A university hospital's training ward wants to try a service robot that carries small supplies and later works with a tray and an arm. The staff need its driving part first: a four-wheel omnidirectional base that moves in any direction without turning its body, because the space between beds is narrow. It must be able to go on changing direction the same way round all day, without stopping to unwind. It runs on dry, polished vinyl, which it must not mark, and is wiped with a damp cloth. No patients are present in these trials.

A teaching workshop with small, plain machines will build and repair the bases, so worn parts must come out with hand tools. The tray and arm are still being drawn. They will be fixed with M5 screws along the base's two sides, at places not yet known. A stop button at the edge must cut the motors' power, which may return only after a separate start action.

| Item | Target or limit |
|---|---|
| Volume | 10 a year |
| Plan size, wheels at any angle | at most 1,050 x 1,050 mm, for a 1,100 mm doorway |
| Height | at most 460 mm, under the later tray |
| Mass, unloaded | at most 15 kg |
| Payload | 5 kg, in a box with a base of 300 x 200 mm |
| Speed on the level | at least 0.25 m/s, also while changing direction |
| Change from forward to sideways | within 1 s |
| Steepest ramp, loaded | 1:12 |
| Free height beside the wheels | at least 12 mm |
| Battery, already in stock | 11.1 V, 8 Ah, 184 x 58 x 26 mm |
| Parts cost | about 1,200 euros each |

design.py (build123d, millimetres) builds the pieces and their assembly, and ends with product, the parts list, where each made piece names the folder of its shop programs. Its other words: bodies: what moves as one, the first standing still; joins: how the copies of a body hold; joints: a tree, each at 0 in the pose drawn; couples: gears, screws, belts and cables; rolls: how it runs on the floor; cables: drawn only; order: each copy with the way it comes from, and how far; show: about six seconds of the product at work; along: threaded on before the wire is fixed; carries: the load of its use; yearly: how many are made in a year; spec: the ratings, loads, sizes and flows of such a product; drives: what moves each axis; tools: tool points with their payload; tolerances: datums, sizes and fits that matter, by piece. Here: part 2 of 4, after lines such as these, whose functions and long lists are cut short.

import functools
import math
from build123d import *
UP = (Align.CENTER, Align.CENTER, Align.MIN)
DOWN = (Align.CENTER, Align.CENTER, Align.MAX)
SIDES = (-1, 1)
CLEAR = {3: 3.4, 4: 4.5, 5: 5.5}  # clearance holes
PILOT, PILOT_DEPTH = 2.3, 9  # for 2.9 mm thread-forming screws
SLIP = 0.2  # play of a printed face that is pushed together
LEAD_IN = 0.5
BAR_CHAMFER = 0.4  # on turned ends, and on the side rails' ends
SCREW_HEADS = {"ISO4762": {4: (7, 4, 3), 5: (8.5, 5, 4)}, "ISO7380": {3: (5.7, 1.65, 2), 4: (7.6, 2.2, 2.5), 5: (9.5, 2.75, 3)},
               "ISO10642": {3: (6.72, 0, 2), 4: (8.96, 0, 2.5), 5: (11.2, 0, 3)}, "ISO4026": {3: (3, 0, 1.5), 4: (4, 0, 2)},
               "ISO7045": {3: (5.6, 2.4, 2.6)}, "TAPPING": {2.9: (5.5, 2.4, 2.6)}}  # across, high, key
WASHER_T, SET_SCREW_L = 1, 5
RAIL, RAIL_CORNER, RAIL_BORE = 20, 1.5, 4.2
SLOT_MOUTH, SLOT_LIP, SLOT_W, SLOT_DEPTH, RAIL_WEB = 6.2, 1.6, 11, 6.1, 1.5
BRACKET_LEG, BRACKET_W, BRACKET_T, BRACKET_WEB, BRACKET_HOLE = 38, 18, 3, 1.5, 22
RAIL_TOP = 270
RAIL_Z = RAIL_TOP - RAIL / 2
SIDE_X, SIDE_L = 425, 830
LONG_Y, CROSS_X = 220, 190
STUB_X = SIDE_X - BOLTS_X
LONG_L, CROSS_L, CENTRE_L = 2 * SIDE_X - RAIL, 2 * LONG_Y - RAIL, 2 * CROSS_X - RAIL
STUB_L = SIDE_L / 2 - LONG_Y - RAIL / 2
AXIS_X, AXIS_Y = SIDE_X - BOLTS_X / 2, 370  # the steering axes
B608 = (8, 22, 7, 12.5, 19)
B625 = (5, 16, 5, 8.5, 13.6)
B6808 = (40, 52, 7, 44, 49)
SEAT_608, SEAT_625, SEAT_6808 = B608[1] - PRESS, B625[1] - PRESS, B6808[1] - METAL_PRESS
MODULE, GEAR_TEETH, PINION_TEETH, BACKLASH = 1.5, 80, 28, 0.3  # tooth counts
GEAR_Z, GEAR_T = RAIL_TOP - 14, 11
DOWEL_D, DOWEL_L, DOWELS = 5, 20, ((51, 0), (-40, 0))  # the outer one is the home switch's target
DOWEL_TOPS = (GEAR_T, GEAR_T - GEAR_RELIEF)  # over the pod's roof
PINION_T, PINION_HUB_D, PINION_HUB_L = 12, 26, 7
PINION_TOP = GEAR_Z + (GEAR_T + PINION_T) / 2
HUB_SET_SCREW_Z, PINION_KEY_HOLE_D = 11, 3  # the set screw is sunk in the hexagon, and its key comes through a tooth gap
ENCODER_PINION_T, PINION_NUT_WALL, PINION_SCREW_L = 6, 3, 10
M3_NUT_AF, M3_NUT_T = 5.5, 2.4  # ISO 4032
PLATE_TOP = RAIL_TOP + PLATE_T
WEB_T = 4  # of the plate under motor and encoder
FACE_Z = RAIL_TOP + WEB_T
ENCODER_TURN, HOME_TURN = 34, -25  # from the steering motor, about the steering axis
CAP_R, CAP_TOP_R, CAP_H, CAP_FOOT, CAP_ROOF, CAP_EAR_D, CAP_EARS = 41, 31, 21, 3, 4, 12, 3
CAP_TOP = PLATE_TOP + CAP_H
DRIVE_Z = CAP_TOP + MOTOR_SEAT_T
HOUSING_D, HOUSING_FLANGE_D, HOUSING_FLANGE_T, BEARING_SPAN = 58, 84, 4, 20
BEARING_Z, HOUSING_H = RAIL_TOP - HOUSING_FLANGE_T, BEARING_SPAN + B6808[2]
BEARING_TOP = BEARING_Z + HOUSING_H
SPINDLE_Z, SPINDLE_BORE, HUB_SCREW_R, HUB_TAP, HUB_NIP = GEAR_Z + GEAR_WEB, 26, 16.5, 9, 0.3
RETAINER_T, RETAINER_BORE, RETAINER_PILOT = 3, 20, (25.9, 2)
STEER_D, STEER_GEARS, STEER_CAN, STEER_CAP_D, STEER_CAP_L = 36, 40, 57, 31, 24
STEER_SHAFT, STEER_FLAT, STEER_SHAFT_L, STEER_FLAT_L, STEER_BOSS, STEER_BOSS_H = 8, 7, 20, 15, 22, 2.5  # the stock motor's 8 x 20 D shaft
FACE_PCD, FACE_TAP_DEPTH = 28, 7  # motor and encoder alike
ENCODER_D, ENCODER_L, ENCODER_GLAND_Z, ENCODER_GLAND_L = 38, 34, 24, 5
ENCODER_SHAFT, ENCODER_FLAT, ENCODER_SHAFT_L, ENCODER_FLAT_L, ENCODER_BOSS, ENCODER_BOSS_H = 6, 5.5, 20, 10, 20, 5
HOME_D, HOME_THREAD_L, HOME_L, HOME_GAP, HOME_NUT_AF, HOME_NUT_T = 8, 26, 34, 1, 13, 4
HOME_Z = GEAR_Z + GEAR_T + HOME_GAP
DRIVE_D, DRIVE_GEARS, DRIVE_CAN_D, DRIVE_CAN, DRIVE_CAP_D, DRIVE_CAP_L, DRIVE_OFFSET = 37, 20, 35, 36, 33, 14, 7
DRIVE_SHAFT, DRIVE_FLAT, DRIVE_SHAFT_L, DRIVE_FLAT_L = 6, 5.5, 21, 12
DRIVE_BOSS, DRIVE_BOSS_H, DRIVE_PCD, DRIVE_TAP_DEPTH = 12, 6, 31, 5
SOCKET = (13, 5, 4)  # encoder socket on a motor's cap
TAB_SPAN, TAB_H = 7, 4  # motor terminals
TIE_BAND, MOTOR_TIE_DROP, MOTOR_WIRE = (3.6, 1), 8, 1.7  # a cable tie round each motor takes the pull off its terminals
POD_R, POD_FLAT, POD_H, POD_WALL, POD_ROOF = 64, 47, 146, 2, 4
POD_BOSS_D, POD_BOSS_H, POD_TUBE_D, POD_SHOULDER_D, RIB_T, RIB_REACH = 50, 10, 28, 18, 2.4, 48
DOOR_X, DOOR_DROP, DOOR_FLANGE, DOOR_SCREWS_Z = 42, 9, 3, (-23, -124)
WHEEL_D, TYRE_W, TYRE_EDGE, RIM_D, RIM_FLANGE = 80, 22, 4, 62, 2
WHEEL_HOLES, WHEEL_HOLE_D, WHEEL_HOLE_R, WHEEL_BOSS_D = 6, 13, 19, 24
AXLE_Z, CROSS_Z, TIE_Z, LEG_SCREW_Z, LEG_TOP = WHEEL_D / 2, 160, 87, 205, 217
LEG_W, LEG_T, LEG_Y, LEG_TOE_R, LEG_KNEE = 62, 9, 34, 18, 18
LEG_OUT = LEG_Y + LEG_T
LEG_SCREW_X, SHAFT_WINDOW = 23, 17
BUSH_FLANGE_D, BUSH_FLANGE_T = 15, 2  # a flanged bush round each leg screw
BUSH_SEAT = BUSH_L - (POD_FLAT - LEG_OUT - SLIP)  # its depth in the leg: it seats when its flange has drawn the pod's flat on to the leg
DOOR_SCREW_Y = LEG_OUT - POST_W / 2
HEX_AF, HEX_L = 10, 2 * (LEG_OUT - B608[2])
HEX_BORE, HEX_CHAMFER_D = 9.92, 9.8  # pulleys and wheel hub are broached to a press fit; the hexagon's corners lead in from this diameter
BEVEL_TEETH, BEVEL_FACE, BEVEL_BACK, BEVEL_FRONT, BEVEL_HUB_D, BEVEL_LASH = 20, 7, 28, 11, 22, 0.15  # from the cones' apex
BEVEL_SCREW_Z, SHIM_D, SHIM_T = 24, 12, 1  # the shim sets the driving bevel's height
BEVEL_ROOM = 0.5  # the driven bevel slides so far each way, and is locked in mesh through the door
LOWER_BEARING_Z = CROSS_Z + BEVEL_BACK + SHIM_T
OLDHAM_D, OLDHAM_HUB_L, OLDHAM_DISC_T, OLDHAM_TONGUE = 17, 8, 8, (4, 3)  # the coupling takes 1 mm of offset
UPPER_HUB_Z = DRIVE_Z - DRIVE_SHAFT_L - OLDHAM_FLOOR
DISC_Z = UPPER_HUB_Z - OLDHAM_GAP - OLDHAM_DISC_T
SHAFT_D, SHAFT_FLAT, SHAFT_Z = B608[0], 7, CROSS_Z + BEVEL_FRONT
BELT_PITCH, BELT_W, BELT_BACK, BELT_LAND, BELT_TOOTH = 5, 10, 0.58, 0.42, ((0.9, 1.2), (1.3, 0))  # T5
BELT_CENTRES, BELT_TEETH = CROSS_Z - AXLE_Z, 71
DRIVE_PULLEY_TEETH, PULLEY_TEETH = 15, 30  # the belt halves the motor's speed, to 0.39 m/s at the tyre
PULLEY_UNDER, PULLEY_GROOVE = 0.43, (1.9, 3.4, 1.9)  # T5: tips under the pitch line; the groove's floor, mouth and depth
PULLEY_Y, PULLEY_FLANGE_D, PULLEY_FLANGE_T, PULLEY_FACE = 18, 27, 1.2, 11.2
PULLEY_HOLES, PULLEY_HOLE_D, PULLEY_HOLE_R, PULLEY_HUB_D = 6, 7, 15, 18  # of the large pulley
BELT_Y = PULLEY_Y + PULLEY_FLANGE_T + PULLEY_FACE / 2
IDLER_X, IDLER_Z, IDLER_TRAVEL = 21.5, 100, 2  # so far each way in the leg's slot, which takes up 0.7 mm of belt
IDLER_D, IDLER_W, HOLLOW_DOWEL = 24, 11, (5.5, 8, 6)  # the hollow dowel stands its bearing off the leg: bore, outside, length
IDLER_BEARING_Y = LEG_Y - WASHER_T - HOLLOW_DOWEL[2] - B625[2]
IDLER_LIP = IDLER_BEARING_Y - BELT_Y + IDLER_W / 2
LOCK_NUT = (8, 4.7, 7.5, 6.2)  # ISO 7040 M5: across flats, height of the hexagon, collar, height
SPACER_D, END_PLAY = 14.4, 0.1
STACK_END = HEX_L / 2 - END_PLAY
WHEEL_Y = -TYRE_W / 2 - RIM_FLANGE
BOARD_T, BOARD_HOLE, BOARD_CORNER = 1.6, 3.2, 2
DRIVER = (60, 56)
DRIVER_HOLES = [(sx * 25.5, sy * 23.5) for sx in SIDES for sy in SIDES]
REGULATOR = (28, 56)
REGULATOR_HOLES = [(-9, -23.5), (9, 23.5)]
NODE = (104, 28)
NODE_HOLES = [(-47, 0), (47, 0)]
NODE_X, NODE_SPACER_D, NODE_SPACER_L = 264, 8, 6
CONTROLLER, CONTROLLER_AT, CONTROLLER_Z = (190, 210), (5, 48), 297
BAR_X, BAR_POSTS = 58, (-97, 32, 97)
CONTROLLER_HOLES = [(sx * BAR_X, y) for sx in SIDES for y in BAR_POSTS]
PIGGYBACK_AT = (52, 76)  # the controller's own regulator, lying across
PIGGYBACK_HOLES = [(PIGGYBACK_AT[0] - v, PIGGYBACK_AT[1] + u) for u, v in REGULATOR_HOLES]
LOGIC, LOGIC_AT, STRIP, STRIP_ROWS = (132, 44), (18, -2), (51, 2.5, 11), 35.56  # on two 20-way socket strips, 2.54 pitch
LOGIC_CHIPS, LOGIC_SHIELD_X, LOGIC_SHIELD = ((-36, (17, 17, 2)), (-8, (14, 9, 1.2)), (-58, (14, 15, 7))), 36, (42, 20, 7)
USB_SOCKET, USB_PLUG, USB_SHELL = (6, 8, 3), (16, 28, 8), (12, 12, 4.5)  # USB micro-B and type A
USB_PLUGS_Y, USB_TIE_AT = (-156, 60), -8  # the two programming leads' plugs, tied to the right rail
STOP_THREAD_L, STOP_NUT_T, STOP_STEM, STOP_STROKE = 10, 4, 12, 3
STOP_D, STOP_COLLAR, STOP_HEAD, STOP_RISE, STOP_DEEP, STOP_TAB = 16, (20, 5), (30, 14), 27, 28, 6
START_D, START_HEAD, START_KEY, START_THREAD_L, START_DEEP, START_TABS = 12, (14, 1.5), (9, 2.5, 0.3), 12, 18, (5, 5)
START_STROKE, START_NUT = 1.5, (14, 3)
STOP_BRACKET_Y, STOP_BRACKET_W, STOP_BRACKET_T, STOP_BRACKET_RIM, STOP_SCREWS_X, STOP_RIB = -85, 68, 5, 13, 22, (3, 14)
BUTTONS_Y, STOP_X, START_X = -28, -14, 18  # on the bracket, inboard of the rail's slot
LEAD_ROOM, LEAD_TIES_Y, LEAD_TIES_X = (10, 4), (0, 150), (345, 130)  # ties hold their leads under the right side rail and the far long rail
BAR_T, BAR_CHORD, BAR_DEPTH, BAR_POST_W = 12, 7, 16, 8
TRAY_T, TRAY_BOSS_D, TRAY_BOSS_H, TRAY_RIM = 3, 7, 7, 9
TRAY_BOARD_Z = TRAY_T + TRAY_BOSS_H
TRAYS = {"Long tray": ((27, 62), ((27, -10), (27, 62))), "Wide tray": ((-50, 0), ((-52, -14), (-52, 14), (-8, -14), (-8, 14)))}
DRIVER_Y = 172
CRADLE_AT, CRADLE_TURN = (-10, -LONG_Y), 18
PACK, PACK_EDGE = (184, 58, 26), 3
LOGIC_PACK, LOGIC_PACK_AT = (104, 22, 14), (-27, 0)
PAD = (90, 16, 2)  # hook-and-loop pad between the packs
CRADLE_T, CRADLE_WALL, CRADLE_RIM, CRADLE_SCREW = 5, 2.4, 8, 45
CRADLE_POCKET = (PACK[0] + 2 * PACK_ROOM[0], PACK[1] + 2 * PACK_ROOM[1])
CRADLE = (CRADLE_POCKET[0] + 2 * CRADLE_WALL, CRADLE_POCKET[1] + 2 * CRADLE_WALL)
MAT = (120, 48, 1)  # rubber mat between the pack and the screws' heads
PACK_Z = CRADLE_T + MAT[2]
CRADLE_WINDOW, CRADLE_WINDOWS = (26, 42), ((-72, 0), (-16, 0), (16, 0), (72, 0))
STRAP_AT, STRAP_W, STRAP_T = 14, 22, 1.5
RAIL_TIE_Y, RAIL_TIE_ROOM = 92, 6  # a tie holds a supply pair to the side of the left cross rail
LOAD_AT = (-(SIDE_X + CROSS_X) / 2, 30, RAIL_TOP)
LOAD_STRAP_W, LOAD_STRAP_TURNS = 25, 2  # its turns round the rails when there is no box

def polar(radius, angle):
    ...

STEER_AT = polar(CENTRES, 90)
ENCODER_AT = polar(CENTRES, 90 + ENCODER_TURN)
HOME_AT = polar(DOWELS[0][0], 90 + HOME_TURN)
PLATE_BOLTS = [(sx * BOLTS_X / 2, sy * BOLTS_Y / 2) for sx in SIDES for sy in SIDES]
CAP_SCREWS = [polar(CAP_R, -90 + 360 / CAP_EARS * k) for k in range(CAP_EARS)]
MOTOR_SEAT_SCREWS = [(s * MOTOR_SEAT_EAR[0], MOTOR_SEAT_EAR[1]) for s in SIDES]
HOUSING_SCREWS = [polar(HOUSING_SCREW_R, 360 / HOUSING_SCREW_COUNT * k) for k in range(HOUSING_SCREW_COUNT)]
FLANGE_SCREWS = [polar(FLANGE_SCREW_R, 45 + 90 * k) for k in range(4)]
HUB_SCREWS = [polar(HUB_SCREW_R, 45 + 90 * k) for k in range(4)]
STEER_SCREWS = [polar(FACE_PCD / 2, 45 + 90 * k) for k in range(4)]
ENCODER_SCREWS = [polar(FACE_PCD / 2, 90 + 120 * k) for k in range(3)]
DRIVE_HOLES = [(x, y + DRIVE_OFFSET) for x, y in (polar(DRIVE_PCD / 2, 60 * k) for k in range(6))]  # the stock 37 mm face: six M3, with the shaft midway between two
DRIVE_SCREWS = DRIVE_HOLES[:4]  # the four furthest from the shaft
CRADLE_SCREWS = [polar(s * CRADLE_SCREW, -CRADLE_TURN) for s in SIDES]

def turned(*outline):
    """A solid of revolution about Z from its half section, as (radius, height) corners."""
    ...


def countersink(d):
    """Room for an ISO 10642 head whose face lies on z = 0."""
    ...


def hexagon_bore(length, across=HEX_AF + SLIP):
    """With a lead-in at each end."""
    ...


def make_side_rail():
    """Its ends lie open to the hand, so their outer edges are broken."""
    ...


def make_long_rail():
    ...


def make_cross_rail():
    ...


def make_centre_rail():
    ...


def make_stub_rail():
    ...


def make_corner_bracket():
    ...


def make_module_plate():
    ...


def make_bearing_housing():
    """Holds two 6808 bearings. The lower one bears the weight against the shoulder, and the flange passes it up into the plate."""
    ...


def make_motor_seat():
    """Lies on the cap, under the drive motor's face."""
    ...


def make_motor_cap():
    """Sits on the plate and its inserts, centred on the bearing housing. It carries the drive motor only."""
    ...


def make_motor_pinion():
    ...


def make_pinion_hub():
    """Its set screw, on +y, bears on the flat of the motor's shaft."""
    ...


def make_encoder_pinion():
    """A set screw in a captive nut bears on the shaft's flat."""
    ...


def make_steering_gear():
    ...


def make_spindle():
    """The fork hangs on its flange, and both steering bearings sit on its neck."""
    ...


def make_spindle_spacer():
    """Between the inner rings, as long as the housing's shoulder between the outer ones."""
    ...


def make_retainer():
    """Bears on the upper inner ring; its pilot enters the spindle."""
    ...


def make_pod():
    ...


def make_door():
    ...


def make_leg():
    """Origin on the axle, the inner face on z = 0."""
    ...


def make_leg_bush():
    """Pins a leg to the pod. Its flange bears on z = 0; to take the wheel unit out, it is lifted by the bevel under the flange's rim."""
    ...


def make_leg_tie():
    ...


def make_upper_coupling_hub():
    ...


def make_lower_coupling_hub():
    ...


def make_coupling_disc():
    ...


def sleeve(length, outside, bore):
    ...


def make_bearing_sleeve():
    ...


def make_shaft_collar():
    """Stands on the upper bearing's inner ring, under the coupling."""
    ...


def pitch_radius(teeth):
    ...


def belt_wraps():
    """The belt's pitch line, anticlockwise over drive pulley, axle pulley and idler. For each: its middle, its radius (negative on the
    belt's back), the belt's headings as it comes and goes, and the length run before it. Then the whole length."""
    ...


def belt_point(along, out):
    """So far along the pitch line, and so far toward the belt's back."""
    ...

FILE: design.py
def pulley_grooves(teeth, wrap, height):
    """T5 grooves from z = 0, turned so that they take the belt's teeth."""
    (floor, opening, depth), (wraps, length) = PULLEY_GROOVE, belt_wraps()
    _, radius, comes, _, run = wraps[wrap]
    with BuildPart() as grooves:
        with BuildSketch():
            with PolarLocations(radius - PULLEY_UNDER, teeth, math.degrees(comes + -run % (length / BELT_TEETH) / radius) - 90):
                Polygon((-depth, -floor / 2), (0, -opening / 2), (0, opening / 2), (-depth, floor / 2), align=None)
        extrude(amount=height)
    return grooves.part


def make_drive_pulley():
    """On the cross shaft; its flanges guide the belt."""
    length, tip_r, flange_r, hub_r = STACK_END - PULLEY_Y, pitch_radius(DRIVE_PULLEY_TEETH) - PULLEY_UNDER, PULLEY_FLANGE_D / 2, SPACER_D / 2
    rim, cone = PULLEY_FLANGE_T + PULLEY_FACE, flange_r - tip_r
    crown = rim + cone + PULLEY_FLANGE_T / 2
    blank = turned((0, 0), (flange_r, 0), (flange_r, PULLEY_FLANGE_T), (tip_r, PULLEY_FLANGE_T), (tip_r, rim), (flange_r, rim + cone),
                   (flange_r, crown), (hub_r, crown), (hub_r, length - LEAD_IN), (hub_r - LEAD_IN, length), (0, length))
    grooves, bore = pulley_grooves(DRIVE_PULLEY_TEETH, 0, PULLEY_FACE), hexagon_bore(length, HEX_BORE)
    with BuildPart() as pulley:
        add(blank)
        with Locations((0, 0, PULLEY_FLANGE_T)):
            add(grooves, mode=Mode.SUBTRACT)
        add(bore, mode=Mode.SUBTRACT)
    return pulley.part


def make_pulley():
    """On the axle; it has no flanges, so that the belt slides on from the side."""
    length, tip_r, rim = STACK_END - PULLEY_Y, pitch_radius(PULLEY_TEETH) - PULLEY_UNDER, PULLEY_FLANGE_T + PULLEY_FACE
    blank = turned((0, 0), (tip_r, 0), (tip_r, rim), (PULLEY_HUB_D / 2, rim), (SPACER_D / 2 - LEAD_IN, length), (0, length))
    grooves, bore = pulley_grooves(PULLEY_TEETH, 1, rim), hexagon_bore(length, HEX_BORE)
    with BuildPart() as pulley:
        add(blank)
        add(grooves, mode=Mode.SUBTRACT)
        add(bore, mode=Mode.SUBTRACT)
        with PolarLocations(PULLEY_HOLE_R, PULLEY_HOLES, 180 / PULLEY_HOLES):
            Hole(PULLEY_HOLE_D / 2)
    return pulley.part


def make_belt():
    """The drive pulley lies at the origin, the axle's at y = BELT_CENTRES."""
    wraps, length = belt_wraps()
    backs = [[belt_point(run + share * radius * (goes - comes), BELT_BACK) for share in (0, 0.5, 1)] for _, radius, comes, goes, run in wraps]
    tooth = [(-u, depth) for u, depth in reversed(BELT_TOOTH)] + list(BELT_TOOTH)
    inside = [belt_point(k * length / BELT_TEETH + u, -BELT_LAND - depth) for k in range(BELT_TEETH) for u, depth in tooth]
    with BuildPart() as belt:
        with BuildSketch():
            with BuildLine():
                for back, following in zip(backs, backs[1:] + backs[:1]):
                    ThreePointArc(*back)
                    Line(back[-1], following[0])
            make_face()
            Polygon(*inside, align=None, mode=Mode.SUBTRACT)
        extrude(amount=BELT_W / 2, both=True)
    return belt.part


def make_idler():
    """Runs on the belt's back, on a 625 bearing that is pressed against its lip."""
    rim, seat, lip = IDLER_D / 2, SEAT_625 / 2, B625[4] / 2
    return turned((lip, 0), (rim - LEAD_IN, 0), (rim, LEAD_IN), (rim, IDLER_W - LEAD_IN), (rim - LEAD_IN, IDLER_W), (seat + LEAD_IN, IDLER_W), (seat, IDLER_W - LEAD_IN), (seat, IDLER_LIP), (lip, IDLER_LIP))


def spacer(length):
    bore = hexagon_bore(length)
    with BuildPart() as bush:
        Cylinder(SPACER_D / 2, length, align=UP)
        chamfer(bush.edges().filter_by(GeomType.CIRCLE), LEAD_IN)
        add(bore, mode=Mode.SUBTRACT)
    return bush.part


def make_wheel_spacer():
    return spacer(STACK_END + WHEEL_Y)


def make_bevel_spacer():
    return spacer(STACK_END - BEVEL_BACK - BEVEL_ROOM)


def make_pulley_spacer():
    return spacer(BEVEL_FRONT - BEVEL_ROOM + PULLEY_Y)


def make_wheel_hub():
    length, rim_r, width = PULLEY_Y - WHEEL_Y, (RIM_D - SLIP / 2) / 2, RIM_FLANGE + TYRE_W
    blank = turned((0, 0), (rim_r + RIM_FLANGE, 0), (rim_r + RIM_FLANGE, RIM_FLANGE), (rim_r, RIM_FLANGE), (rim_r, width - LEAD_IN), (rim_r - LEAD_IN, width),
                   (WHEEL_BOSS_D / 2, width), (SPACER_D / 2 + 1, length), (0, length))
    bore = hexagon_bore(length, HEX_BORE)
    with BuildPart() as hub:
        add(blank)
        add(bore, mode=Mode.SUBTRACT)
        with PolarLocations(WHEEL_HOLE_R, WHEEL_HOLES, 180 / WHEEL_HOLES):
            Hole(WHEEL_HOLE_D / 2)
    return hub.part


def make_tyre():
    with BuildPart() as tyre:
        Cylinder(WHEEL_D / 2, TYRE_W)
        fillet(tyre.edges().filter_by(GeomType.CIRCLE), TYRE_EDGE)
        Hole(RIM_D / 2)
    return tyre.part


# ---------------------------------------------------------------- motors and sensors: the face on z = 0, the shaft downward

def flanged_body(d, length, shaft, boss, boss_h, screws):
    with BuildPart() as body:
        Cylinder(d / 2, length, align=UP)
        chamfer(body.edges().filter_by(GeomType.CIRCLE), LEAD_IN)
        Cylinder(boss / 2, boss_h, align=DOWN)
        Cylinder(shaft / 2 + 0.03, 2 * FACE_TAP_DEPTH, mode=Mode.SUBTRACT)
        with Locations(*screws):
            Cylinder(3 / 2, FACE_TAP_DEPTH, align=UP, mode=Mode.SUBTRACT)
    return body.part


def flatted_shaft(d, flat, length, flat_l):
    with BuildPart() as shaft:
        with Locations((0, 0, -length)):
            Cylinder(d / 2, length + FACE_TAP_DEPTH - 0.1, align=UP)
        chamfer(shaft.edges().group_by(Axis.Z)[0], BAR_CHAMFER)
        with Locations((flat - d / 2, 0, -length)):
            Box(d, d, flat_l, align=(Align.MIN, Align.CENTER, Align.MIN), mode=Mode.SUBTRACT)
    return shaft.part


def encoder_cap(d, length):
    """A motor's rear encoder with its keyed socket, and the motor's two terminals."""
    with BuildPart() as cap:
        Cylinder(d / 2, length, align=UP)
        fillet(cap.edges().group_by(Axis.Z)[-1], 2)
        with Locations((0, d / 2 - 1, length / 2)):
            Box(SOCKET[0], SOCKET[2] + 1, SOCKET[1], align=(Align.CENTER, Align.MIN, Align.CENTER))
        with Locations(*[(0, s * TAB_SPAN / 2, length) for s in SIDES]):
            Box(3, 0.5, TAB_H, align=UP)
    return cap.part


def make_steering_gearbox():
    return flanged_body(STEER_D, STEER_GEARS, STEER_SHAFT, STEER_BOSS, STEER_BOSS_H, STEER_SCREWS)


def motor_can(d, length):
    with BuildPart() as can:
        Cylinder(d / 2, length, align=UP)
        fillet(can.edges().group_by(Axis.Z)[-1], 1)
    return can.part


def make_steering_motor():
    return motor_can(STEER_D, STEER_CAN)


def make_steering_motor_encoder():
    return encoder_cap(STEER_CAP_D, STEER_CAP_L)


def make_steering_motor_shaft():
    return flatted_shaft(STEER_SHAFT, STEER_FLAT, STEER_SHAFT_L, STEER_FLAT_L)


def make_fork_encoder():
    body = flanged_body(ENCODER_D, ENCODER_L, ENCODER_SHAFT, ENCODER_BOSS, ENCODER_BOSS_H, ENCODER_SCREWS)
    with BuildPart() as encoder:
        add(body)
        with BuildSketch(Plane.YZ.offset(-ENCODER_D / 2 - ENCODER_GLAND_L)):
            with Locations((0, ENCODER_GLAND_Z)):
                Circle(3.5)
        extrude(amount=ENCODER_GLAND_L + 1)
    return encoder.part


def make_fork_encoder_shaft():
    return flatted_shaft(ENCODER_SHAFT, ENCODER_FLAT, ENCODER_SHAFT_L, ENCODER_FLAT_L)


def make_drive_gearbox():
    with BuildPart() as box:
        with Locations((0, DRIVE_OFFSET)):
            Cylinder(DRIVE_D / 2, DRIVE_GEARS, align=UP)
        chamfer(box.edges().filter_by(GeomType.CIRCLE), LEAD_IN)
        Cylinder(DRIVE_BOSS / 2, DRIVE_BOSS_H, align=DOWN)
        Cylinder(DRIVE_SHAFT / 2 + 0.03, 2 * FACE_TAP_DEPTH, mode=Mode.SUBTRACT)
        with Locations(*DRIVE_HOLES):
            Cylinder(3 / 2, DRIVE_TAP_DEPTH, align=UP, mode=Mode.SUBTRACT)
    return box.part


def make_drive_motor():
    return motor_can(DRIVE_CAN_D, DRIVE_CAN)


def make_drive_motor_encoder():
    return encoder_cap(DRIVE_CAP_D, DRIVE_CAP_L)


def make_drive_motor_shaft():
    return flatted_shaft(DRIVE_SHAFT, DRIVE_FLAT, DRIVE_SHAFT_L, DRIVE_FLAT_L)


def motor_tie(d):
    """Drawn tight round a motor and the two wires that lie on its +x side."""
    def loop(grow):
        with BuildSketch(mode=Mode.PRIVATE) as face:
            can, bulge = d / 2 + grow, 1.4 * MOTOR_WIRE + grow
            touch = math.degrees(math.acos((can - bulge) / (d / 2)))
            (x0, y0), (x1, y1) = polar(can, touch), polar(bulge, touch)
            with BuildLine():
                ThreePointArc((x0, y0), (-can, 0), (x0, -y0))
                Line((x0, -y0), (d / 2 + x1, -y1))
                ThreePointArc((d / 2 + x1, -y1), (d / 2 + bulge, 0), (d / 2 + x1, y1))
                Line((d / 2 + x1, y1), (x0, y0))
            make_face()
        return face.sketch

    outside, inside = loop(TIE_BAND[1]), loop(0)
    with BuildPart() as tie:
        with BuildSketch():
            add(outside)
            add(inside, mode=Mode.SUBTRACT)
        extrude(amount=TIE_BAND[0] / 2, both=True)
    return tie.part


def make_drive_motor_tie():
    return motor_tie(DRIVE_CAN_D)


def make_steering_motor_tie():
    return motor_tie(STEER_D)


def make_home_switch():
    with BuildPart() as switch:
        Cylinder(HOME_D / 2, HOME_THREAD_L, align=UP)
        chamfer(switch.edges().group_by(Axis.Z)[0], LEAD_IN)
        Cylinder(HOME_D / 2 - 0.8, HOME_L, align=UP)
    return switch.part


# ---------------------------------------------------------------- boards and what carries them

def board(size, holes):
    with BuildPart() as blank:
        with BuildSketch():
            RectangleRounded(*size, BOARD_CORNER)
            with Locations(*holes):
                Circle(BOARD_HOLE / 2, mode=Mode.SUBTRACT)
        extrude(amount=BOARD_T)
    return blank.part


def make_controller_board():
    return board(CONTROLLER, CONTROLLER_HOLES + PIGGYBACK_HOLES)


def make_driver_board():
    return board(DRIVER, DRIVER_HOLES)


def make_node_board():
    return board(NODE, NODE_HOLES)


def make_regulator_board():
    return board(REGULATOR, REGULATOR_HOLES)


def tray(name):
    (x, y), bolts = TRAYS[name]
    (x0, y0), (x1, y1) = bolts[0], bolts[-1]
    bosses = DRIVER_HOLES + [(x + u, y + v) for u, v in REGULATOR_HOLES]
    with BuildPart() as carrier:
        with BuildSketch():
            RectangleRounded(*DRIVER, BOARD_CORNER)
            with Locations((x, y)):
                RectangleRounded(*REGULATOR, BOARD_CORNER)
            with Locations(((x0 + x1) / 2, (y0 + y1) / 2)):  # the foot that lies on the rail
                RectangleRounded(x1 - x0 + 2 * TRAY_RIM, y1 - y0 + 2 * TRAY_RIM, BOARD_CORNER)
            with Locations(*bolts):
                Circle(CLEAR[5] / 2, mode=Mode.SUBTRACT)
        extrude(amount=TRAY_T)
        with Locations(*[(u, v, TRAY_BOARD_Z) for u, v in bosses]):
            Cylinder(TRAY_BOSS_D / 2, TRAY_BOSS_H, align=DOWN)
            Cylinder(PILOT / 2, PILOT_DEPTH, align=DOWN, mode=Mode.SUBTRACT)
    return carrier.part


def make_long_tray():
    return tray("Long tray")


def make_wide_tray():
    return tray("Wide tray")


def make_controller_bar():
    """Lies on its side: x runs along it, y is the height above the rail that it straddles."""
    posts = [CONTROLLER_AT[1] + v for v in BAR_POSTS]
    near, far, height, notch = posts[0] - BAR_POST_W / 2, posts[-1] + BAR_POST_W / 2, CONTROLLER_Z - RAIL_TOP, (RAIL + SLIP) / 2
    with BuildPart() as bar:
        with BuildSketch():
            Polygon((near, BAR_CHORD), (near, 0), (-RAIL, -BAR_DEPTH), (-notch - 1, -BAR_DEPTH), (-notch, 1 - BAR_DEPTH), (-notch, 0), (notch, 0), (notch, 1 - BAR_DEPTH),
                    (notch + 1, -BAR_DEPTH), (2 * RAIL, -BAR_DEPTH), (far, -2), (far, BAR_CHORD), align=None)
            with Locations(*[(x, 0) for x in posts]):
                Rectangle(BAR_POST_W, height, align=(Align.CENTER, Align.MIN))
        extrude(amount=BAR_T / 2, both=True)
        with Locations(Plane.XZ.offset(-height)):
            Hole(CLEAR[5] / 2)
            with Locations(*[(x, 0) for x in posts]):
                Cylinder(PILOT / 2, PILOT_DEPTH, align=UP, mode=Mode.SUBTRACT)
    return bar.part


def make_logic_board():
    deck = STRIP[2] + BOARD_T
    with BuildPart() as module:
        with Locations(*[(0, s * STRIP_ROWS / 2) for s in SIDES]):
            Box(*STRIP, align=UP)
        with Locations((0, 0, STRIP[2])):
            Box(*LOGIC, BOARD_T, align=UP)
        with Locations((0, 0, deck)):
            with Locations(*[(0, s * STRIP_ROWS / 2) for s in SIDES]):
                Box(LOGIC[0] - RAIL, STRIP[1] * 2, 8, align=UP)  # its own expansion sockets
            for x, size in LOGIC_CHIPS:
                with Locations((x, 0)):
                    Box(*size, align=UP)
            with Locations((LOGIC[0] / 2, 0)):
                Box(*USB_SOCKET, align=(Align.MAX, Align.CENTER, Align.MIN))
    return module.part


def make_logic_board_shield():
    with BuildPart() as shield:
        with Locations((LOGIC_SHIELD_X, 0, STRIP[2] + BOARD_T)):
            Box(*LOGIC_SHIELD, align=UP)
        chamfer(shield.edges().group_by(Axis.Z)[-1], LEAD_IN)
    return shield.part


def make_stop_button_body():
    """The collar seats on z = 0; two solder tabs hang from the contact block."""
    with BuildPart() as body:
        Cylinder(STOP_COLLAR[0] / 2, STOP_COLLAR[1], align=UP)
        Cylinder(STOP_D / 2, STOP_THREAD_L, align=DOWN)
        Cylinder(STOP_D / 2 - 1, STOP_DEEP, align=DOWN)
        with Locations(*[(0, s * TAB_SPAN / 2, -STOP_DEEP) for s in SIDES]):
            Box(2.8, 0.5, STOP_TAB, align=DOWN)
        with Locations((0, 0, -STOP_THREAD_L - STOP_STROKE)):
            Cylinder(STOP_STEM / 2 + 0.03, STOP_RISE, align=UP, mode=Mode.SUBTRACT)
    return body.part


def make_stop_button_head():
    with BuildPart() as head:
        with Locations((0, 0, STOP_RISE)):
            Cylinder(STOP_HEAD[0] / 2, STOP_HEAD[1], align=DOWN)
            fillet(head.edges().group_by(Axis.Z)[-1], STOP_HEAD[1] / 2)
            Cylinder(STOP_STEM / 2, STOP_RISE + STOP_THREAD_L, align=DOWN)
    return head.part


def make_stop_button_nut():
    return make_ring(STOP_D, STOP_COLLAR[0], STOP_NUT_T)


def make_start_button_body():
    """The head seats on z = 0; two solder tabs hang from the switch block."""
    with BuildPart() as body:
        Cylinder(START_HEAD[0] / 2, START_HEAD[1], align=UP)
        chamfer(body.edges().sort_by(Axis.Z)[-1], LEAD_IN)
        Cylinder(START_D / 2, START_THREAD_L, align=DOWN)
        Cylinder(START_D / 2 - 1, START_DEEP, align=DOWN)
        with Locations(*[(s * START_TABS[0] / 2, 0, -START_DEEP) for s in SIDES]):
            Box(0.5, 2.2, START_TABS[1], align=DOWN)
        with Locations((0, 0, START_HEAD[1])):
            Cylinder(START_KEY[0] / 2 + 0.03, START_KEY[1] + START_STROKE, align=DOWN, mode=Mode.SUBTRACT)
    return body.part


def make_start_button_key():
    d, sunk, proud = START_KEY
    with BuildPart() as key:
        with Locations((0, 0, START_HEAD[1] - sunk)):
            Cylinder(d / 2, sunk + proud, align=UP)
        fillet(key.edges().sort_by(Axis.Z)[-1], proud / 2)
    return key.part


def make_stop_bracket():
    """Lies on the rail at z = 0, with the slot along y = 0. Three ribs take a blow on a button to the rail's inner face."""
    rib_t, rib_l = STOP_RIB
    foot, rib_x = BUTTONS_Y - STOP_BRACKET_RIM, STOP_BRACKET_W / 2 - rib_t / 2 - BOARD_CORNER
    with BuildPart() as bracket:
        with BuildSketch():
            with Locations((0, foot)):
                RectangleRounded(STOP_BRACKET_W, RAIL / 2 - foot, BOARD_CORNER, align=(Align.CENTER, Align.MIN))
        extrude(amount=STOP_BRACKET_T)
        with BuildSketch(*[Plane.YZ.offset(x) for x in (-rib_x, (STOP_X + START_X) / 2, rib_x)]):
            Polygon((foot, 0), (-RAIL / 2 - rib_t, -rib_l), (-RAIL / 2, -rib_l), (-RAIL / 2, 0), align=None)
        extrude(amount=rib_t / 2, both=True)
        for x, d in ((STOP_X, STOP_D), (START_X, START_D)):
            with Locations((x, BUTTONS_Y)):
                Hole((d + SLIP) / 2)
        with Locations(*[(s * STOP_SCREWS_X, 0) for s in SIDES]):
            Hole(CLEAR[5] / 2)
    return bracket.part


def make_usb_plug():
    """The lead enters at y = 0."""
    with BuildPart() as plug:
        Box(*USB_PLUG, align=(Align.CENTER, Align.MAX, Align.MIN))
        fillet(plug.edges().filter_by(Axis.Y), RAIL_CORNER)
        with Locations((0, -USB_PLUG[1], USB_PLUG[2] / 2)):
            Box(*USB_SHELL, align=(Align.CENTER, Align.MAX, Align.CENTER))
    return plug.part


def rail_tie(width, height):
    """Drawn tight round a rail and what lies on it."""
    side = [(RAIL / 2, -RAIL), (RAIL / 2, 0), (width / 2, height)]
    loop = side + [(-x, z) for x, z in reversed(side)]
    with BuildPart() as tie:
        with BuildSketch(Plane.XZ):
            Polygon(*loop, align=None)
            offset(amount=TIE_BAND[1])
            Polygon(*loop, align=None, mode=Mode.SUBTRACT)
        extrude(amount=TIE_BAND[0] / 2, both=True)
    return tie.part


def make_cable_tie():
    return rail_tie(USB_PLUG[0], USB_PLUG[2])


def make_supply_tie():
    return rail_tie(RAIL_TIE_ROOM, RAIL_TIE_ROOM)


def make_lead_tie():
    return rail_tie(*LEAD_ROOM)


# ---------------------------------------------------------------- batteries

def pack(size):
    with BuildPart() as cells:
        Box(*size, align=UP)
        fillet(cells.edges(), PACK_EDGE)
    return cells.part


def make_drive_battery():
    return pack(PACK)


def make_logic_battery():
    return pack(LOGIC_PACK)


def sheet(size):
    with BuildPart() as pad:
        Box(*size, align=UP)
    return pad.part


def make_pad():
    return sheet(PAD)


def make_mat():
    return sheet(MAT)


def make_cradle():
    sink = countersink(5)
    with BuildPart() as cradle:
        with BuildSketch():
            RectangleRounded(*CRADLE, PACK_EDGE + CRADLE_WALL)
        extrude(amount=CRADLE_T + CRADLE_RIM)
        with BuildSketch(Plane.XY.offset(CRADLE_T)):
            RectangleRounded(*CRADLE_POCKET, PACK_EDGE)
        extrude(amount=CRADLE_RIM, mode=Mode.SUBTRACT)
        chamfer(cradle.faces().sort_by(Axis.Z)[-1].inner_wires()[0].edges(), 2 * LEAD_IN)
        with BuildSketch():  # windows under the pack
            with Locations(*CRADLE_WINDOWS):
                RectangleRounded(*CRADLE_WINDOW, PACK_EDGE)
        extrude(amount=CRADLE_T, mode=Mode.SUBTRACT)
        with Locations(*[(x, y, CRADLE_T) for x, y in CRADLE_SCREWS]):
            Hole(CLEAR[5] / 2)
            add(sink, mode=Mode.SUBTRACT)
    return cradle.part


def make_strap():
    """Drawn tight round rail, cradle and both packs, in the cradle's axes."""
    skew = math.radians(CRADLE_TURN)
    rail_y, rail_half = -STRAP_AT * math.tan(skew), RAIL / 2 / math.cos(skew) + STRAP_W / 2 * math.tan(skew)
    deck, ease = PACK_Z + PACK[2], PACK_EDGE / 3
    side = [(CRADLE[1] / 2, 0), (CRADLE[1] / 2, CRADLE_T + CRADLE_RIM), (PACK[1] / 2, deck - ease), (LOGIC_PACK[1] / 2 - ease, deck + PAD[2] + LOGIC_PACK[2])]
    loop = [(rail_y + rail_half, -RAIL), *side, *[(-y, z) for y, z in reversed(side)], (rail_y - rail_half, -RAIL)]
    with BuildPart() as strap:
        with BuildSketch(Plane.YZ):
            Polygon(*loop, align=None)
            offset(amount=STRAP_T)
            Polygon(*loop, align=None, mode=Mode.SUBTRACT)
        extrude(amount=STRAP_W / 2, both=True)
    return strap.part


def make_load_strap():
    """Holds the box down; drawn without it, wound round the two rails on which the box stands."""
    span = SIDE_X - CROSS_X + RAIL
    with BuildPart() as strap:
        with BuildSketch(Plane.XZ):
            Rectangle(span, RAIL)
            offset(amount=LOAD_STRAP_TURNS * STRAP_T)
            Rectangle(span, RAIL, mode=Mode.SUBTRACT)
        extrude(amount=LOAD_STRAP_W / 2, both=True)
    return strap.part


# ---------------------------------------------------------------- standard parts

def make_ring(bore, outside, height):
    """Washer, shim, spacer or insert, standing on z = 0."""
    with BuildPart() as ring:
        Cylinder(outside / 2, height, align=UP)
        Hole(bore / 2)
    return ring.part


def make_insert(d, length):
    with BuildPart() as insert:
        Cylinder((d + 1) / 2, length, align=DOWN)
        Hole(d / 2)
    return insert.part


def make_nut(d, across_flats, height):
    with BuildPart() as nut:
        with BuildSketch():
            RegularPolygon(across_flats / 2, 6, major_radius=False)
        extrude(amount=height)
        Hole(d / 2)
    return nut.part


def make_lock_nut():
    across_flats, hexagon, collar, height = LOCK_NUT
    with BuildPart() as nut:
        with BuildSketch():
            RegularPolygon(across_flats / 2, 6, major_radius=False)
        extrude(amount=hexagon)
        Cylinder(collar / 2, height, align=UP)
        chamfer(nut.edges().group_by(Axis.Z)[-1], LEAD_IN)
        Hole(5 / 2)
    return nut.part


def make_hollow_dowel():
    bore, outside, length = HOLLOW_DOWEL
    return sleeve(length, outside, bore)


def make_dowel():
    with BuildPart() as pin:
        Cylinder(DOWEL_D / 2, DOWEL_L, align=UP)
        chamfer(pin.edges().filter_by(GeomType.CIRCLE), LEAD_IN)
    return pin.part


def make_inner_ring(size):
    bore, _, width, land, _ = size
    return make_ring(bore, land, width)


def make_outer_ring(size):
    """With the two shields, which stand back from the faces."""
    _, outside, width, land, lip = size
    inner, back = land / 2 + 0.1, 0.3
    return turned((inner, back), (lip / 2, back), (lip / 2, 0), (outside / 2, 0), (outside / 2, width), (lip / 2, width), (lip / 2, width - back), (inner, width - back))

def make_screw(kind, d, length):
    """The bearing face on z = 0, the shank toward -z."""
    head_d, head_h, key = SCREW_HEADS[kind][d]
    tip = 0.8 * d if kind == "TAPPING" else 0.12 * d
    point = [(0, -length), (0.1 * d if kind == "TAPPING" else d / 2 - tip, -length), (d / 2, tip - length)]
    head = {"ISO4762": [(d / 2, 0), (head_d / 2, 0), (head_d / 2, 0.9 * head_h), (0.45 * head_d, head_h)],
            "ISO10642": [(d / 2, -0.62 * d), (head_d / 2, 0)], "ISO4026": [(d / 2, 0)]}.get(kind, [(d / 2, 0), (head_d / 2, 0), (head_d / 2, 0.15 * head_h)])
    with BuildPart() as screw:
        with BuildSketch(Plane.XZ):
            with BuildLine():
                Polyline(*point, *head)
                crown = head[-1]
                if crown[1] < head_h:
                    crown = (0.25 * head_d, head_h)
                    RadiusArc(head[-1], crown, -0.5 * head_d)
                Polyline(crown, (0, head_h), point[0])
            make_face()
        revolve(axis=Axis.Z)
        with BuildSketch(Plane.XY.offset(head_h)):
            if kind in ("TAPPING", "ISO7045"):
                Rectangle(key, key / 4)
                Rectangle(key / 4, key)
            else:
                RegularPolygon(key / 2, 6, major_radius=False)
        extrude(amount=-0.4 * d, mode=Mode.SUBTRACT)
    return screw.part


# ---------------------------------------------------------------- where every copy stands

PLACES = {}  # piece: [(owner, place), ...], in the order of its copies' numbers


def put(name, owner, *places):
    PLACES.setdefault(name, []).extend((owner, at) for at in places)


def spots(name):
    return [at for _, at in PLACES[name]]


def copies(owner, *names):
    return [f"{name}-{k}" for name in names for k, (who, _) in enumerate(PLACES.get(name, []), 1) if who == owner]


def facing(point, way):
    """A place whose z points that way."""
    return Location(Plane(point, z_dir=way))


FLIP = Rot(180, 0, 0)
X_WAY, Y_WAY, Z_WAY = Vector(1, 0, 0), Vector(0, 1, 0), Vector(0, 0, 1)

# Rails: middle, direction, length
RAILS = {("Centre rail", 0): ((0, 0), X_WAY, CENTRE_L)}
for s in SIDES:
    RAILS["Cross rail", s] = ((s * CROSS_X, 0), Y_WAY, CROSS_L)
    RAILS["Long rail", s] = ((0, s * LONG_Y), X_WAY, LONG_L)
    RAILS["Side rail", s] = ((s * SIDE_X, 0), Y_WAY, SIDE_L)
    for t in SIDES:
        RAILS["Stub rail", (s, t)] = ((s * STUB_X, t * (SIDE_L - STUB_L) / 2), Y_WAY, STUB_L)
for key, (middle, way, _) in RAILS.items():
    put(key[0], key, Location(Plane((*middle, RAIL_Z), x_dir=way, z_dir=Z_WAY)))


def slot_nut(point, out=Z_WAY, name="Hammer nut M5"):
    """A nut in the slot that lies under a point of a rail's face."""
    core = Vector(point) - out * (RAIL / 2)
    key = next(k for k, (middle, way, length) in RAILS.items() if (arm := core - Vector(*middle, RAIL_Z)).cross(way).length < 0.1 and arm.length < length / 2)
    put(name, key, Location(Plane(Vector(point) - out * SLOT_LIP, x_dir=RAILS[key][1], z_dir=out)))


# Corner brackets: where two rails' middles cross, and the quarter that the bracket fills
CORNERS = [(s * CROSS_X, 0, -s, -1) for s in SIDES]
for s in SIDES:
    for t in SIDES:
        CORNERS += [(s * x, t * LONG_Y, s * a, t * b) for x, a, b in ((SIDE_X, -1, -1), (SIDE_X, -1, 1), (STUB_X, 1, 1), (STUB_X, -1, 1), (CROSS_X, 1, -1))]
for x, y, a, b in CORNERS:
    corner = Vector(x + a * RAIL / 2, y + b * RAIL / 2, RAIL_Z)
    put("Corner bracket", (a, b), Pos(corner) * Rot(0, 0, math.degrees(math.atan2(b, a)) - 45))
    for leg_way, out in ((X_WAY * a, Y_WAY * b), (Y_WAY * b, X_WAY * a)):
        put("Bracket screw", tuple(out), facing(corner + leg_way * BRACKET_HOLE + out * BRACKET_T, out))
        slot_nut(corner + leg_way * BRACKET_HOLE, out)

# Modules: name, corner, colour of plate, cap and pod, colour of the gears. The far ones are turned half round.
MODULES = [("near left", (-1, -1), "White", "Black"), ("near right", (1, -1), "Black", "White"), ("far left", (-1, 1), "Black", "White"), ("far right", (1, 1), "White", "Black")]
MODULE_AT = [Pos(s * AXIS_X, t * AXIS_Y) * Rot(0, 0, 90 + 90 * t) for _, (s, t), _, _ in MODULES]
ENCODER_PHASE = ENCODER_TURN * (1 + GEAR_TEETH / PINION_TEETH)
LEAD_SIDES = [s * t for _, (s, t), _, _ in MODULES]  # the side of each module, along its x, on which its boards lie
STEER_TOP, DRIVE_TOP = Pos(*STEER_AT, FACE_Z + STEER_GEARS + STEER_CAN), Pos(0, DRIVE_OFFSET, DRIVE_Z + DRIVE_GEARS + DRIVE_CAN)


def in_module(m, colour, gear_colour):
    def stand(name, *places, side=None):
        put(name, m if side is None else (m, side), *[MODULE_AT[m] * at for at in places])

    def bearing(at, side, size="608"):
        stand(f"{size} outer ring", at, side=side)
        stand(f"{size} inner ring", at, side=side)

    stand(f"{colour} plate", Pos(0, 0, RAIL_TOP))
    for x, y in PLATE_BOLTS:
        stand("Plate sleeve", Pos(x, y, RAIL_TOP), side="plate")
        stand("Plate washer", Pos(x, y, PLATE_TOP))
        stand("Plate screw", Pos(x, y, PLATE_TOP + WASHER_T))
        slot_nut((MODULE_AT[m] * Pos(x, y, RAIL_TOP)).position)
    stand("Insert M4", *[Pos(x, y, PLATE_TOP) for x, y in CAP_SCREWS], side="plate")
    stand("Insert M4", *[Pos(x, y, RAIL_TOP) * FLIP for x, y in HOUSING_SCREWS], side="housing")
    stand("Bearing housing", Pos(0, 0, BEARING_Z))
    stand("Housing screw", *[Pos(x, y, BEARING_Z) * FLIP for x, y in HOUSING_SCREWS])
    bearing(Pos(0, 0, BEARING_Z), "lower", "6808")
    bearing(Pos(0, 0, BEARING_Z + BEARING_SPAN), "upper", "6808")
    stand("Insert M8", Pos(*HOME_AT, RAIL_TOP), side="plate")
    stand("Home switch", Pos(*HOME_AT, HOME_Z))
    stand("Home switch nut", Pos(*HOME_AT, PLATE_TOP))

    motor, encoder = Pos(*STEER_AT, FACE_Z), Pos(*ENCODER_AT, FACE_Z)
    stand("Steering gearbox", motor)
    stand("Steering motor", motor * Pos(0, 0, STEER_GEARS))
    stand("Steering motor encoder", STEER_TOP)
    stand("Fork encoder", encoder)
    hung = lambda rotor: rotor * Pos(0, 0, PINION_TOP - FACE_Z) * FLIP
    for part, face, screws in (("motor", motor, STEER_SCREWS), ("encoder", encoder, ENCODER_SCREWS)):
        stand("Face screw", *[face * Pos(x, y, -WEB_T) * FLIP for x, y in screws], side=part)
    stand("Steering motor shaft", motor)
    stand(f"{gear_colour} motor pinion", hung(motor))
    stand("Pinion hub", hung(motor) * Rot(0, 0, -90), side="motor")
    stand("Hub set screw", hung(motor) * facing((STEER_FLAT - STEER_SHAFT / 2 + SET_SCREW_L, 0, HUB_SET_SCREW_Z), X_WAY), side="motor")
    rotor, flat_x, screw_z = encoder * Rot(0, 0, ENCODER_PHASE), ENCODER_FLAT - ENCODER_SHAFT / 2, ENCODER_PINION_T + PINION_HUB_L / 2
    stand("Fork encoder shaft", rotor)
    stand(f"{gear_colour} encoder pinion", hung(rotor))
    stand("Pinion nut", hung(rotor) * Pos(flat_x + PINION_NUT_WALL, 0, screw_z) * Rot(0, 90, 0), side="encoder")
    stand("Pinion set screw", hung(rotor) * Pos(flat_x + PINION_SCREW_L, 0, screw_z) * Rot(0, 90, 0), side="encoder")

    stand(f"{gear_colour} steering gear", Pos(0, 0, GEAR_Z))
    stand("Spindle", Pos(0, 0, SPINDLE_Z))
    stand("Spindle spacer", Pos(0, 0, BEARING_Z + B6808[2]))
    stand("Retainer", Pos(0, 0, BEARING_TOP))
    stand("Hub screw", *[Pos(x, y, BEARING_TOP + RETAINER_T) for x, y in HUB_SCREWS])
    stand("Dowel", *[Pos(x, y, GEAR_Z + top - DOWEL_L) for (x, y), top in zip(DOWELS, DOWEL_TOPS)])
    stand(f"{colour} pod", Pos(0, 0, GEAR_Z))
    stand("Flange washer", *[Pos(x, y, GEAR_Z - POD_BOSS_H) * FLIP for x, y in FLANGE_SCREWS])
    stand("Flange screw", *[Pos(x, y, GEAR_Z - POD_BOSS_H - WASHER_T) * FLIP for x, y in FLANGE_SCREWS])
    stand("Door", Pos(0, 0, GEAR_Z))
    stand("Door screw", *[facing((DOOR_X + DOOR_FLANGE, s * DOOR_SCREW_Y, GEAR_Z + z), X_WAY) for s in SIDES for z in DOOR_SCREWS_Z])

    stand(f"{colour} cap", Pos(0, 0, PLATE_TOP))
    stand("Cap washer", *[Pos(x, y, CAP_TOP) for x, y in CAP_SCREWS])
    stand("Cap screw", *[Pos(x, y, CAP_TOP + WASHER_T) for x, y in CAP_SCREWS])
    stand("Motor seat", Pos(0, 0, CAP_TOP))
    stand("Motor seat screw", *[Pos(x, y, DRIVE_Z) for x, y in MOTOR_SEAT_SCREWS])
    stand("Drive gearbox", Pos(0, 0, DRIVE_Z))
    stand("Drive motor", Pos(0, DRIVE_OFFSET, DRIVE_Z + DRIVE_GEARS))
    stand("Drive motor encoder", DRIVE_TOP)
    stand("Drive motor shaft", Pos(0, 0, DRIVE_Z))
    stand("Drive motor screw", *[Pos(x, y, CAP_TOP - CAP_ROOF) * FLIP for x, y in DRIVE_SCREWS])
    stand("Drive motor tie", DRIVE_TOP * Pos(0, 0, -MOTOR_TIE_DROP) * Rot(0, 0, 90 - 90 * LEAD_SIDES[m]))
    stand("Steering motor tie", STEER_TOP * Pos(0, 0, -MOTOR_TIE_DROP) * Rot(0, 0, 90 - 90 * LEAD_SIDES[m]))
    stand("Upper coupling hub", Pos(0, 0, UPPER_HUB_Z))
    stand("Coupling disc", Pos(0, 0, DISC_Z))
    stand("Lower coupling hub", Pos(0, 0, DISC_Z) * FLIP)
    stand("Shaft collar", Pos(0, 0, GEAR_Z))
    stand("Upright shaft", Pos(0, 0, SHAFT_Z))
    for side, z, flat_x in (("lower", DISC_Z - OLDHAM_HUB_L / 2, SHAFT_FLAT - SHAFT_D / 2), ("upper", UPPER_HUB_Z + OLDHAM_HUB_L / 2, DRIVE_FLAT - DRIVE_SHAFT / 2),
                            ("bevel", CROSS_Z + BEVEL_SCREW_Z, SHAFT_FLAT - SHAFT_D / 2)):
        stand("Set screw", facing((flat_x + SET_SCREW_L, 0, z), X_WAY), side=side)
    bearing(Pos(0, 0, GEAR_Z - B608[2]), "upper")
    bearing(Pos(0, 0, LOWER_BEARING_Z), "lower")
    stand("Bearing sleeve", Pos(0, 0, LOWER_BEARING_Z + B608[2]))
    stand("Shim", Pos(0, 0, LOWER_BEARING_Z - SHIM_T))
    stand("Driving bevel", Pos(0, 0, CROSS_Z))

    inboard, outboard = Rot(-90, 0, 0), Rot(90, 0, 0)
    for shaft, z, pulley in (("cross", CROSS_Z, "Drive pulley"), ("axle", AXLE_Z, "Pulley")):
        stand("Hexagon shaft", Pos(0, 0, z) * inboard, side=shaft)
        stand(pulley, Pos(0, PULLEY_Y, z) * inboard, side=shaft)
        for s in SIDES:
            bearing(facing((0, s * HEX_L / 2, z), Y_WAY * s), (shaft, s))
            stand("End washer", facing((0, s * LEG_OUT, z), Y_WAY * s), side=(shaft, s))
            stand("End screw", facing((0, s * (LEG_OUT + WASHER_T), z), Y_WAY * s), side=(shaft, s))
    stand("Driven bevel", Pos(0, 0, CROSS_Z) * outboard)
    stand("Set screw", Pos(0, -BEVEL_SCREW_Z, CROSS_Z + HEX_AF / 2 + SET_SCREW_L), side="cross")
    stand("Bevel spacer", Pos(0, -STACK_END, CROSS_Z) * inboard)
    stand("Pulley spacer", Pos(0, BEVEL_ROOM - BEVEL_FRONT, CROSS_Z) * inboard)
    stand("Belt", Pos(0, BELT_Y, CROSS_Z) * inboard)
    idler = lambda y: Pos(-IDLER_X, y, IDLER_Z) * inboard
    stand("Idler", idler(BELT_Y - IDLER_W / 2))
    bearing(idler(IDLER_BEARING_Y), "idler", "625")
    stand("Idler nut", idler(IDLER_BEARING_Y) * FLIP)
    stand("Hollow dowel", idler(IDLER_BEARING_Y + B625[2]), side="idler")
    stand("Idler washer", idler(LEG_Y - WASHER_T), side="inner")
    stand("Idler washer", idler(LEG_OUT), side="outer")
    stand("Idler screw", idler(LEG_OUT + WASHER_T))
    stand("Wheel spacer", Pos(0, -STACK_END, AXLE_Z) * inboard)
    stand("Wheel hub", Pos(0, WHEEL_Y, AXLE_Z) * inboard)
    stand("Tyre", Pos(0, 0, AXLE_Z) * inboard)
    stand("Leg tie", Pos(0, 0, TIE_Z) * inboard)
    for s in SIDES:
        stand("Leg", Location(Plane((0, s * LEG_Y, AXLE_Z), x_dir=X_WAY * -s, z_dir=Y_WAY * s)), side=s)
        stand("Tie washer", facing((0, s * LEG_OUT, TIE_Z), Y_WAY * s), side=s)
        stand("Tie screw", facing((0, s * (LEG_OUT + WASHER_T), TIE_Z), Y_WAY * s), side=s)
        for x in (-LEG_SCREW_X, LEG_SCREW_X):
            stand("Insert M5", facing((x, s * (LEG_OUT - BUSH_SEAT), LEG_SCREW_Z), Y_WAY * s), side=s)
            stand("Leg bush", facing((x, s * POD_FLAT, LEG_SCREW_Z), Y_WAY * s), side=s)
            stand("Leg screw", facing((x, s * (POD_FLAT + BUSH_FLANGE_T), LEG_SCREW_Z), Y_WAY * s), side=s)


for m, (_, _, colour, gear_colour) in enumerate(MODULES):
    in_module(m, colour, gear_colour)

# Each corner's boards: its tray, the pair of holes that lies on the cross rail, and the tray's turn
CORNER_TRAYS = [("Long tray", (0, 1), 0), ("Wide tray", (0, 1), 0), ("Wide tray", (2, 3), 0), ("Long tray", (0, 1), 180)]
DRIVER_AT, REGULATOR_AT, NODE_AT = [], [], []
for m, ((_, (s, t), _, _), (name, used, turn)) in enumerate(zip(MODULES, CORNER_TRAYS)):
    regulator_at, bolts = TRAYS[name]
    tray_at = Pos(s * CROSS_X, t * DRIVER_Y, RAIL_TOP) * Rot(0, 0, turn) * Pos(-bolts[used[0]][0], 0)
    DRIVER_AT.append(tray_at * Pos(0, 0, TRAY_BOARD_Z))
    REGULATOR_AT.append(tray_at * Pos(*regulator_at, TRAY_BOARD_Z))
    NODE_AT.append(Pos(s * NODE_X, t * LONG_Y, RAIL_TOP + NODE_SPACER_L) * Rot(0, 0, 90 - 90 * s))
    put(name, m, tray_at)
    for k in used:
        put("Tray screw", m, tray_at * Pos(*bolts[k], TRAY_T))
        slot_nut((tray_at * Pos(*bolts[k])).position)
    for board_name, at, holes in (("Driver board", DRIVER_AT[m], DRIVER_HOLES), ("Regulator board", REGULATOR_AT[m], REGULATOR_HOLES)):
        put(board_name, m, at)
        put("Board screw", m, *[at * Pos(x, y, BOARD_T) for x, y in holes])
    put("Node board", m, NODE_AT[m])
    for x, y in NODE_HOLES:
        put("Board spacer", m, NODE_AT[m] * Pos(x, y, -NODE_SPACER_L))
        put("Spacer screw", m, NODE_AT[m] * Pos(x, y, BOARD_T))
        slot_nut((NODE_AT[m] * Pos(x, y, -NODE_SPACER_L)).position, name="Hammer nut M3")

# Controller
MAIN_AT = Pos(*CONTROLLER_AT, CONTROLLER_Z)
PIGGY_AT = MAIN_AT * Pos(*PIGGYBACK_AT, BOARD_T + NODE_SPACER_L) * Rot(0, 0, 90)
STOP_BRACKET_AT = Pos(SIDE_X, STOP_BRACKET_Y, RAIL_TOP) * Rot(0, 0, -90)
STOP_PLACE, START_PLACE = (STOP_BRACKET_AT * Pos(x, BUTTONS_Y, STOP_BRACKET_T) for x in (STOP_X, START_X))
USB_PLUGS_AT = [Pos(SIDE_X, y, RAIL_TOP) for y in USB_PLUGS_Y]
for s in SIDES:
    x = CONTROLLER_AT[0] + s * BAR_X
    put("Controller bar", "main", Location(Plane((x, 0, RAIL_TOP), x_dir=Y_WAY, z_dir=X_WAY)))
    put("Bar screw", "main", Pos(x, 0, RAIL_TOP + BAR_CHORD))
    slot_nut((x, 0, RAIL_TOP))
put("Controller board", "main", MAIN_AT)
put("Board screw", "main", *[MAIN_AT * Pos(x, y, BOARD_T) for x, y in CONTROLLER_HOLES])
put("Logic board", "main", MAIN_AT * Pos(*LOGIC_AT, BOARD_T))
put("Logic board shield", "main", MAIN_AT * Pos(*LOGIC_AT, BOARD_T))
put("Regulator board", "main", PIGGY_AT)
for x, y in REGULATOR_HOLES:
    put("Board spacer", "main", PIGGY_AT * Pos(x, y, -NODE_SPACER_L))
    put("Spacer screw", "main", PIGGY_AT * Pos(x, y, BOARD_T))
    put("Board nut", "main", PIGGY_AT * Pos(x, y, -NODE_SPACER_L - BOARD_T - M3_NUT_T))
put("Stop button body", "main", STOP_PLACE)
put("Stop button head", "main", STOP_PLACE)
put("Stop button nut", "main", STOP_PLACE * Pos(0, 0, -STOP_BRACKET_T - STOP_NUT_T))
put("Start button body", "main", START_PLACE)
put("Start button key", "main", START_PLACE)
put("Start button nut", "main", START_PLACE * Pos(0, 0, -STOP_BRACKET_T - START_NUT[1]))
put("Stop bracket", "main", STOP_BRACKET_AT)
for s in SIDES:
    put("Stop bracket screw", "main", STOP_BRACKET_AT * Pos(s * STOP_SCREWS_X, 0, STOP_BRACKET_T))
    slot_nut((STOP_BRACKET_AT * Pos(s * STOP_SCREWS_X, 0)).position)
put("Lead tie", "Side rail", *[Pos(SIDE_X, y, RAIL_TOP - RAIL) * FLIP for y in LEAD_TIES_Y])
put("Lead tie", "Long rail", *[Pos(x, LONG_Y, RAIL_TOP - RAIL) * Rot(0, 0, 90) * FLIP for x in LEAD_TIES_X])
put("Supply tie", "main", Pos(RAIL / 2 - CROSS_X, RAIL_TIE_Y, RAIL_Z) * Rot(0, 90, 0))
put("USB plug", "main", *USB_PLUGS_AT)
put("Cable tie", "main", *[at * Pos(0, USB_TIE_AT) for at in USB_PLUGS_AT])

# Batteries
CRADLE_PLACE = Pos(*CRADLE_AT, RAIL_TOP) * Rot(0, 0, CRADLE_TURN)
put("Cradle", "main", CRADLE_PLACE)
for x, y in CRADLE_SCREWS:
    put("Cradle screw", "main", CRADLE_PLACE * Pos(x, y, CRADLE_T))
    slot_nut((CRADLE_PLACE * Pos(x, y)).position)
put("Mat", "main", CRADLE_PLACE * Pos(0, 0, CRADLE_T))
put("Drive battery", "main", CRADLE_PLACE * Pos(0, 0, PACK_Z))
put("Pad", "main", CRADLE_PLACE * Pos(*LOGIC_PACK_AT, PACK_Z + PACK[2]))
put("Logic battery", "main", CRADLE_PLACE * Pos(*LOGIC_PACK_AT, PACK_Z + PACK[2] + PAD[2]))
put("Strap", "main", CRADLE_PLACE * Pos(STRAP_AT, 0))
put("Load strap", "main", Pos(LOAD_AT[0], LOAD_AT[1], RAIL_Z))

SCREWS = {
    "Bracket screw": ("ISO7380", 5, 8, "zinc steel"),
    "Plate screw": ("ISO4762", 5, 16, "blackened steel"),
    "Face screw": ("ISO7380", 3, 10, "zinc steel"),
    "Pinion set screw": ("ISO4026", 3, PINION_SCREW_L, "blackened steel"),
    "Hub set screw": ("ISO4026", 4, SET_SCREW_L, "blackened steel"),
    "Hub screw": ("ISO10642", 3, 10, "zinc steel"),
    "Housing screw": ("ISO10642", 4, 12, "zinc steel"),
    "Flange screw": ("ISO4762", 4, 20, "zinc steel"),
    "Idler screw": ("ISO7380", 5, 30, "blackened steel"),
    "Cap screw": ("ISO7380", 4, 30, "zinc steel"),
    "Drive motor screw": ("ISO10642", 3, 8, "zinc steel"),
    "Motor seat screw": ("TAPPING", 2.9, 6.5, "zinc steel"),
    "Set screw": ("ISO4026", 4, SET_SCREW_L, "blackened steel"),
    "End screw": ("ISO7380", 4, 10, "blackened steel"),
    "Tie screw": ("ISO7380", 5, 20, "blackened steel"),
    "Leg screw": ("ISO7380", 5, 16, "zinc steel"),
    "Door screw": ("TAPPING", 2.9, 9.5, "blackened steel"),
    "Tray screw": ("ISO7380", 5, 8, "zinc steel"),
    "Bar screw": ("ISO7380", 5, 12, "zinc steel"),
    "Stop bracket screw": ("ISO7380", 5, 10, "zinc steel"),
    "Cradle screw": ("ISO10642", 5, 10, "zinc steel"),
    "Board screw": ("TAPPING", 2.9, 9.5, "zinc steel"),
    "Spacer screw": ("ISO7045", 3, 12, "zinc steel"),
}

if __name__ == "__main__":
    side_rail = make_side_rail()
    long_rail = make_long_rail()
    cross_rail = make_cross_rail()
    centre_rail = make_centre_rail()
    stub_rail = make_stub_rail()
    corner_bracket = make_corner_bracket()
    module_plate = make_module_plate()
    bearing_housing = make_bearing_housing()
    motor_cap = make_motor_cap()
    motor_seat = make_motor_seat()
    steering_gear = make_steering_gear()
    motor_pinion = make_motor_pinion()
    encoder_pinion = make_encoder_pinion()
    pod = make_pod()
    spindle = make_spindle()
    spindle_spacer = make_spindle_spacer()
    retainer = make_retainer()
    door = make_door()
    leg = make_leg()
    leg_bush = make_leg_bush()
    leg_tie = make_leg_tie()
    pinion_hub = make_pinion_hub()
    upper_coupling_hub = make_upper_coupling_hub()
    coupling_disc = make_coupling_disc()
    lower_coupling_hub = make_lower_coupling_hub()
    shaft_collar = make_shaft_collar()
    drive_motor_tie = make_drive_motor_tie()
    steering_motor_tie = make_steering_motor_tie()
    stop_bracket = make_stop_bracket()
    bearing_sleeve = make_bearing_sleeve()
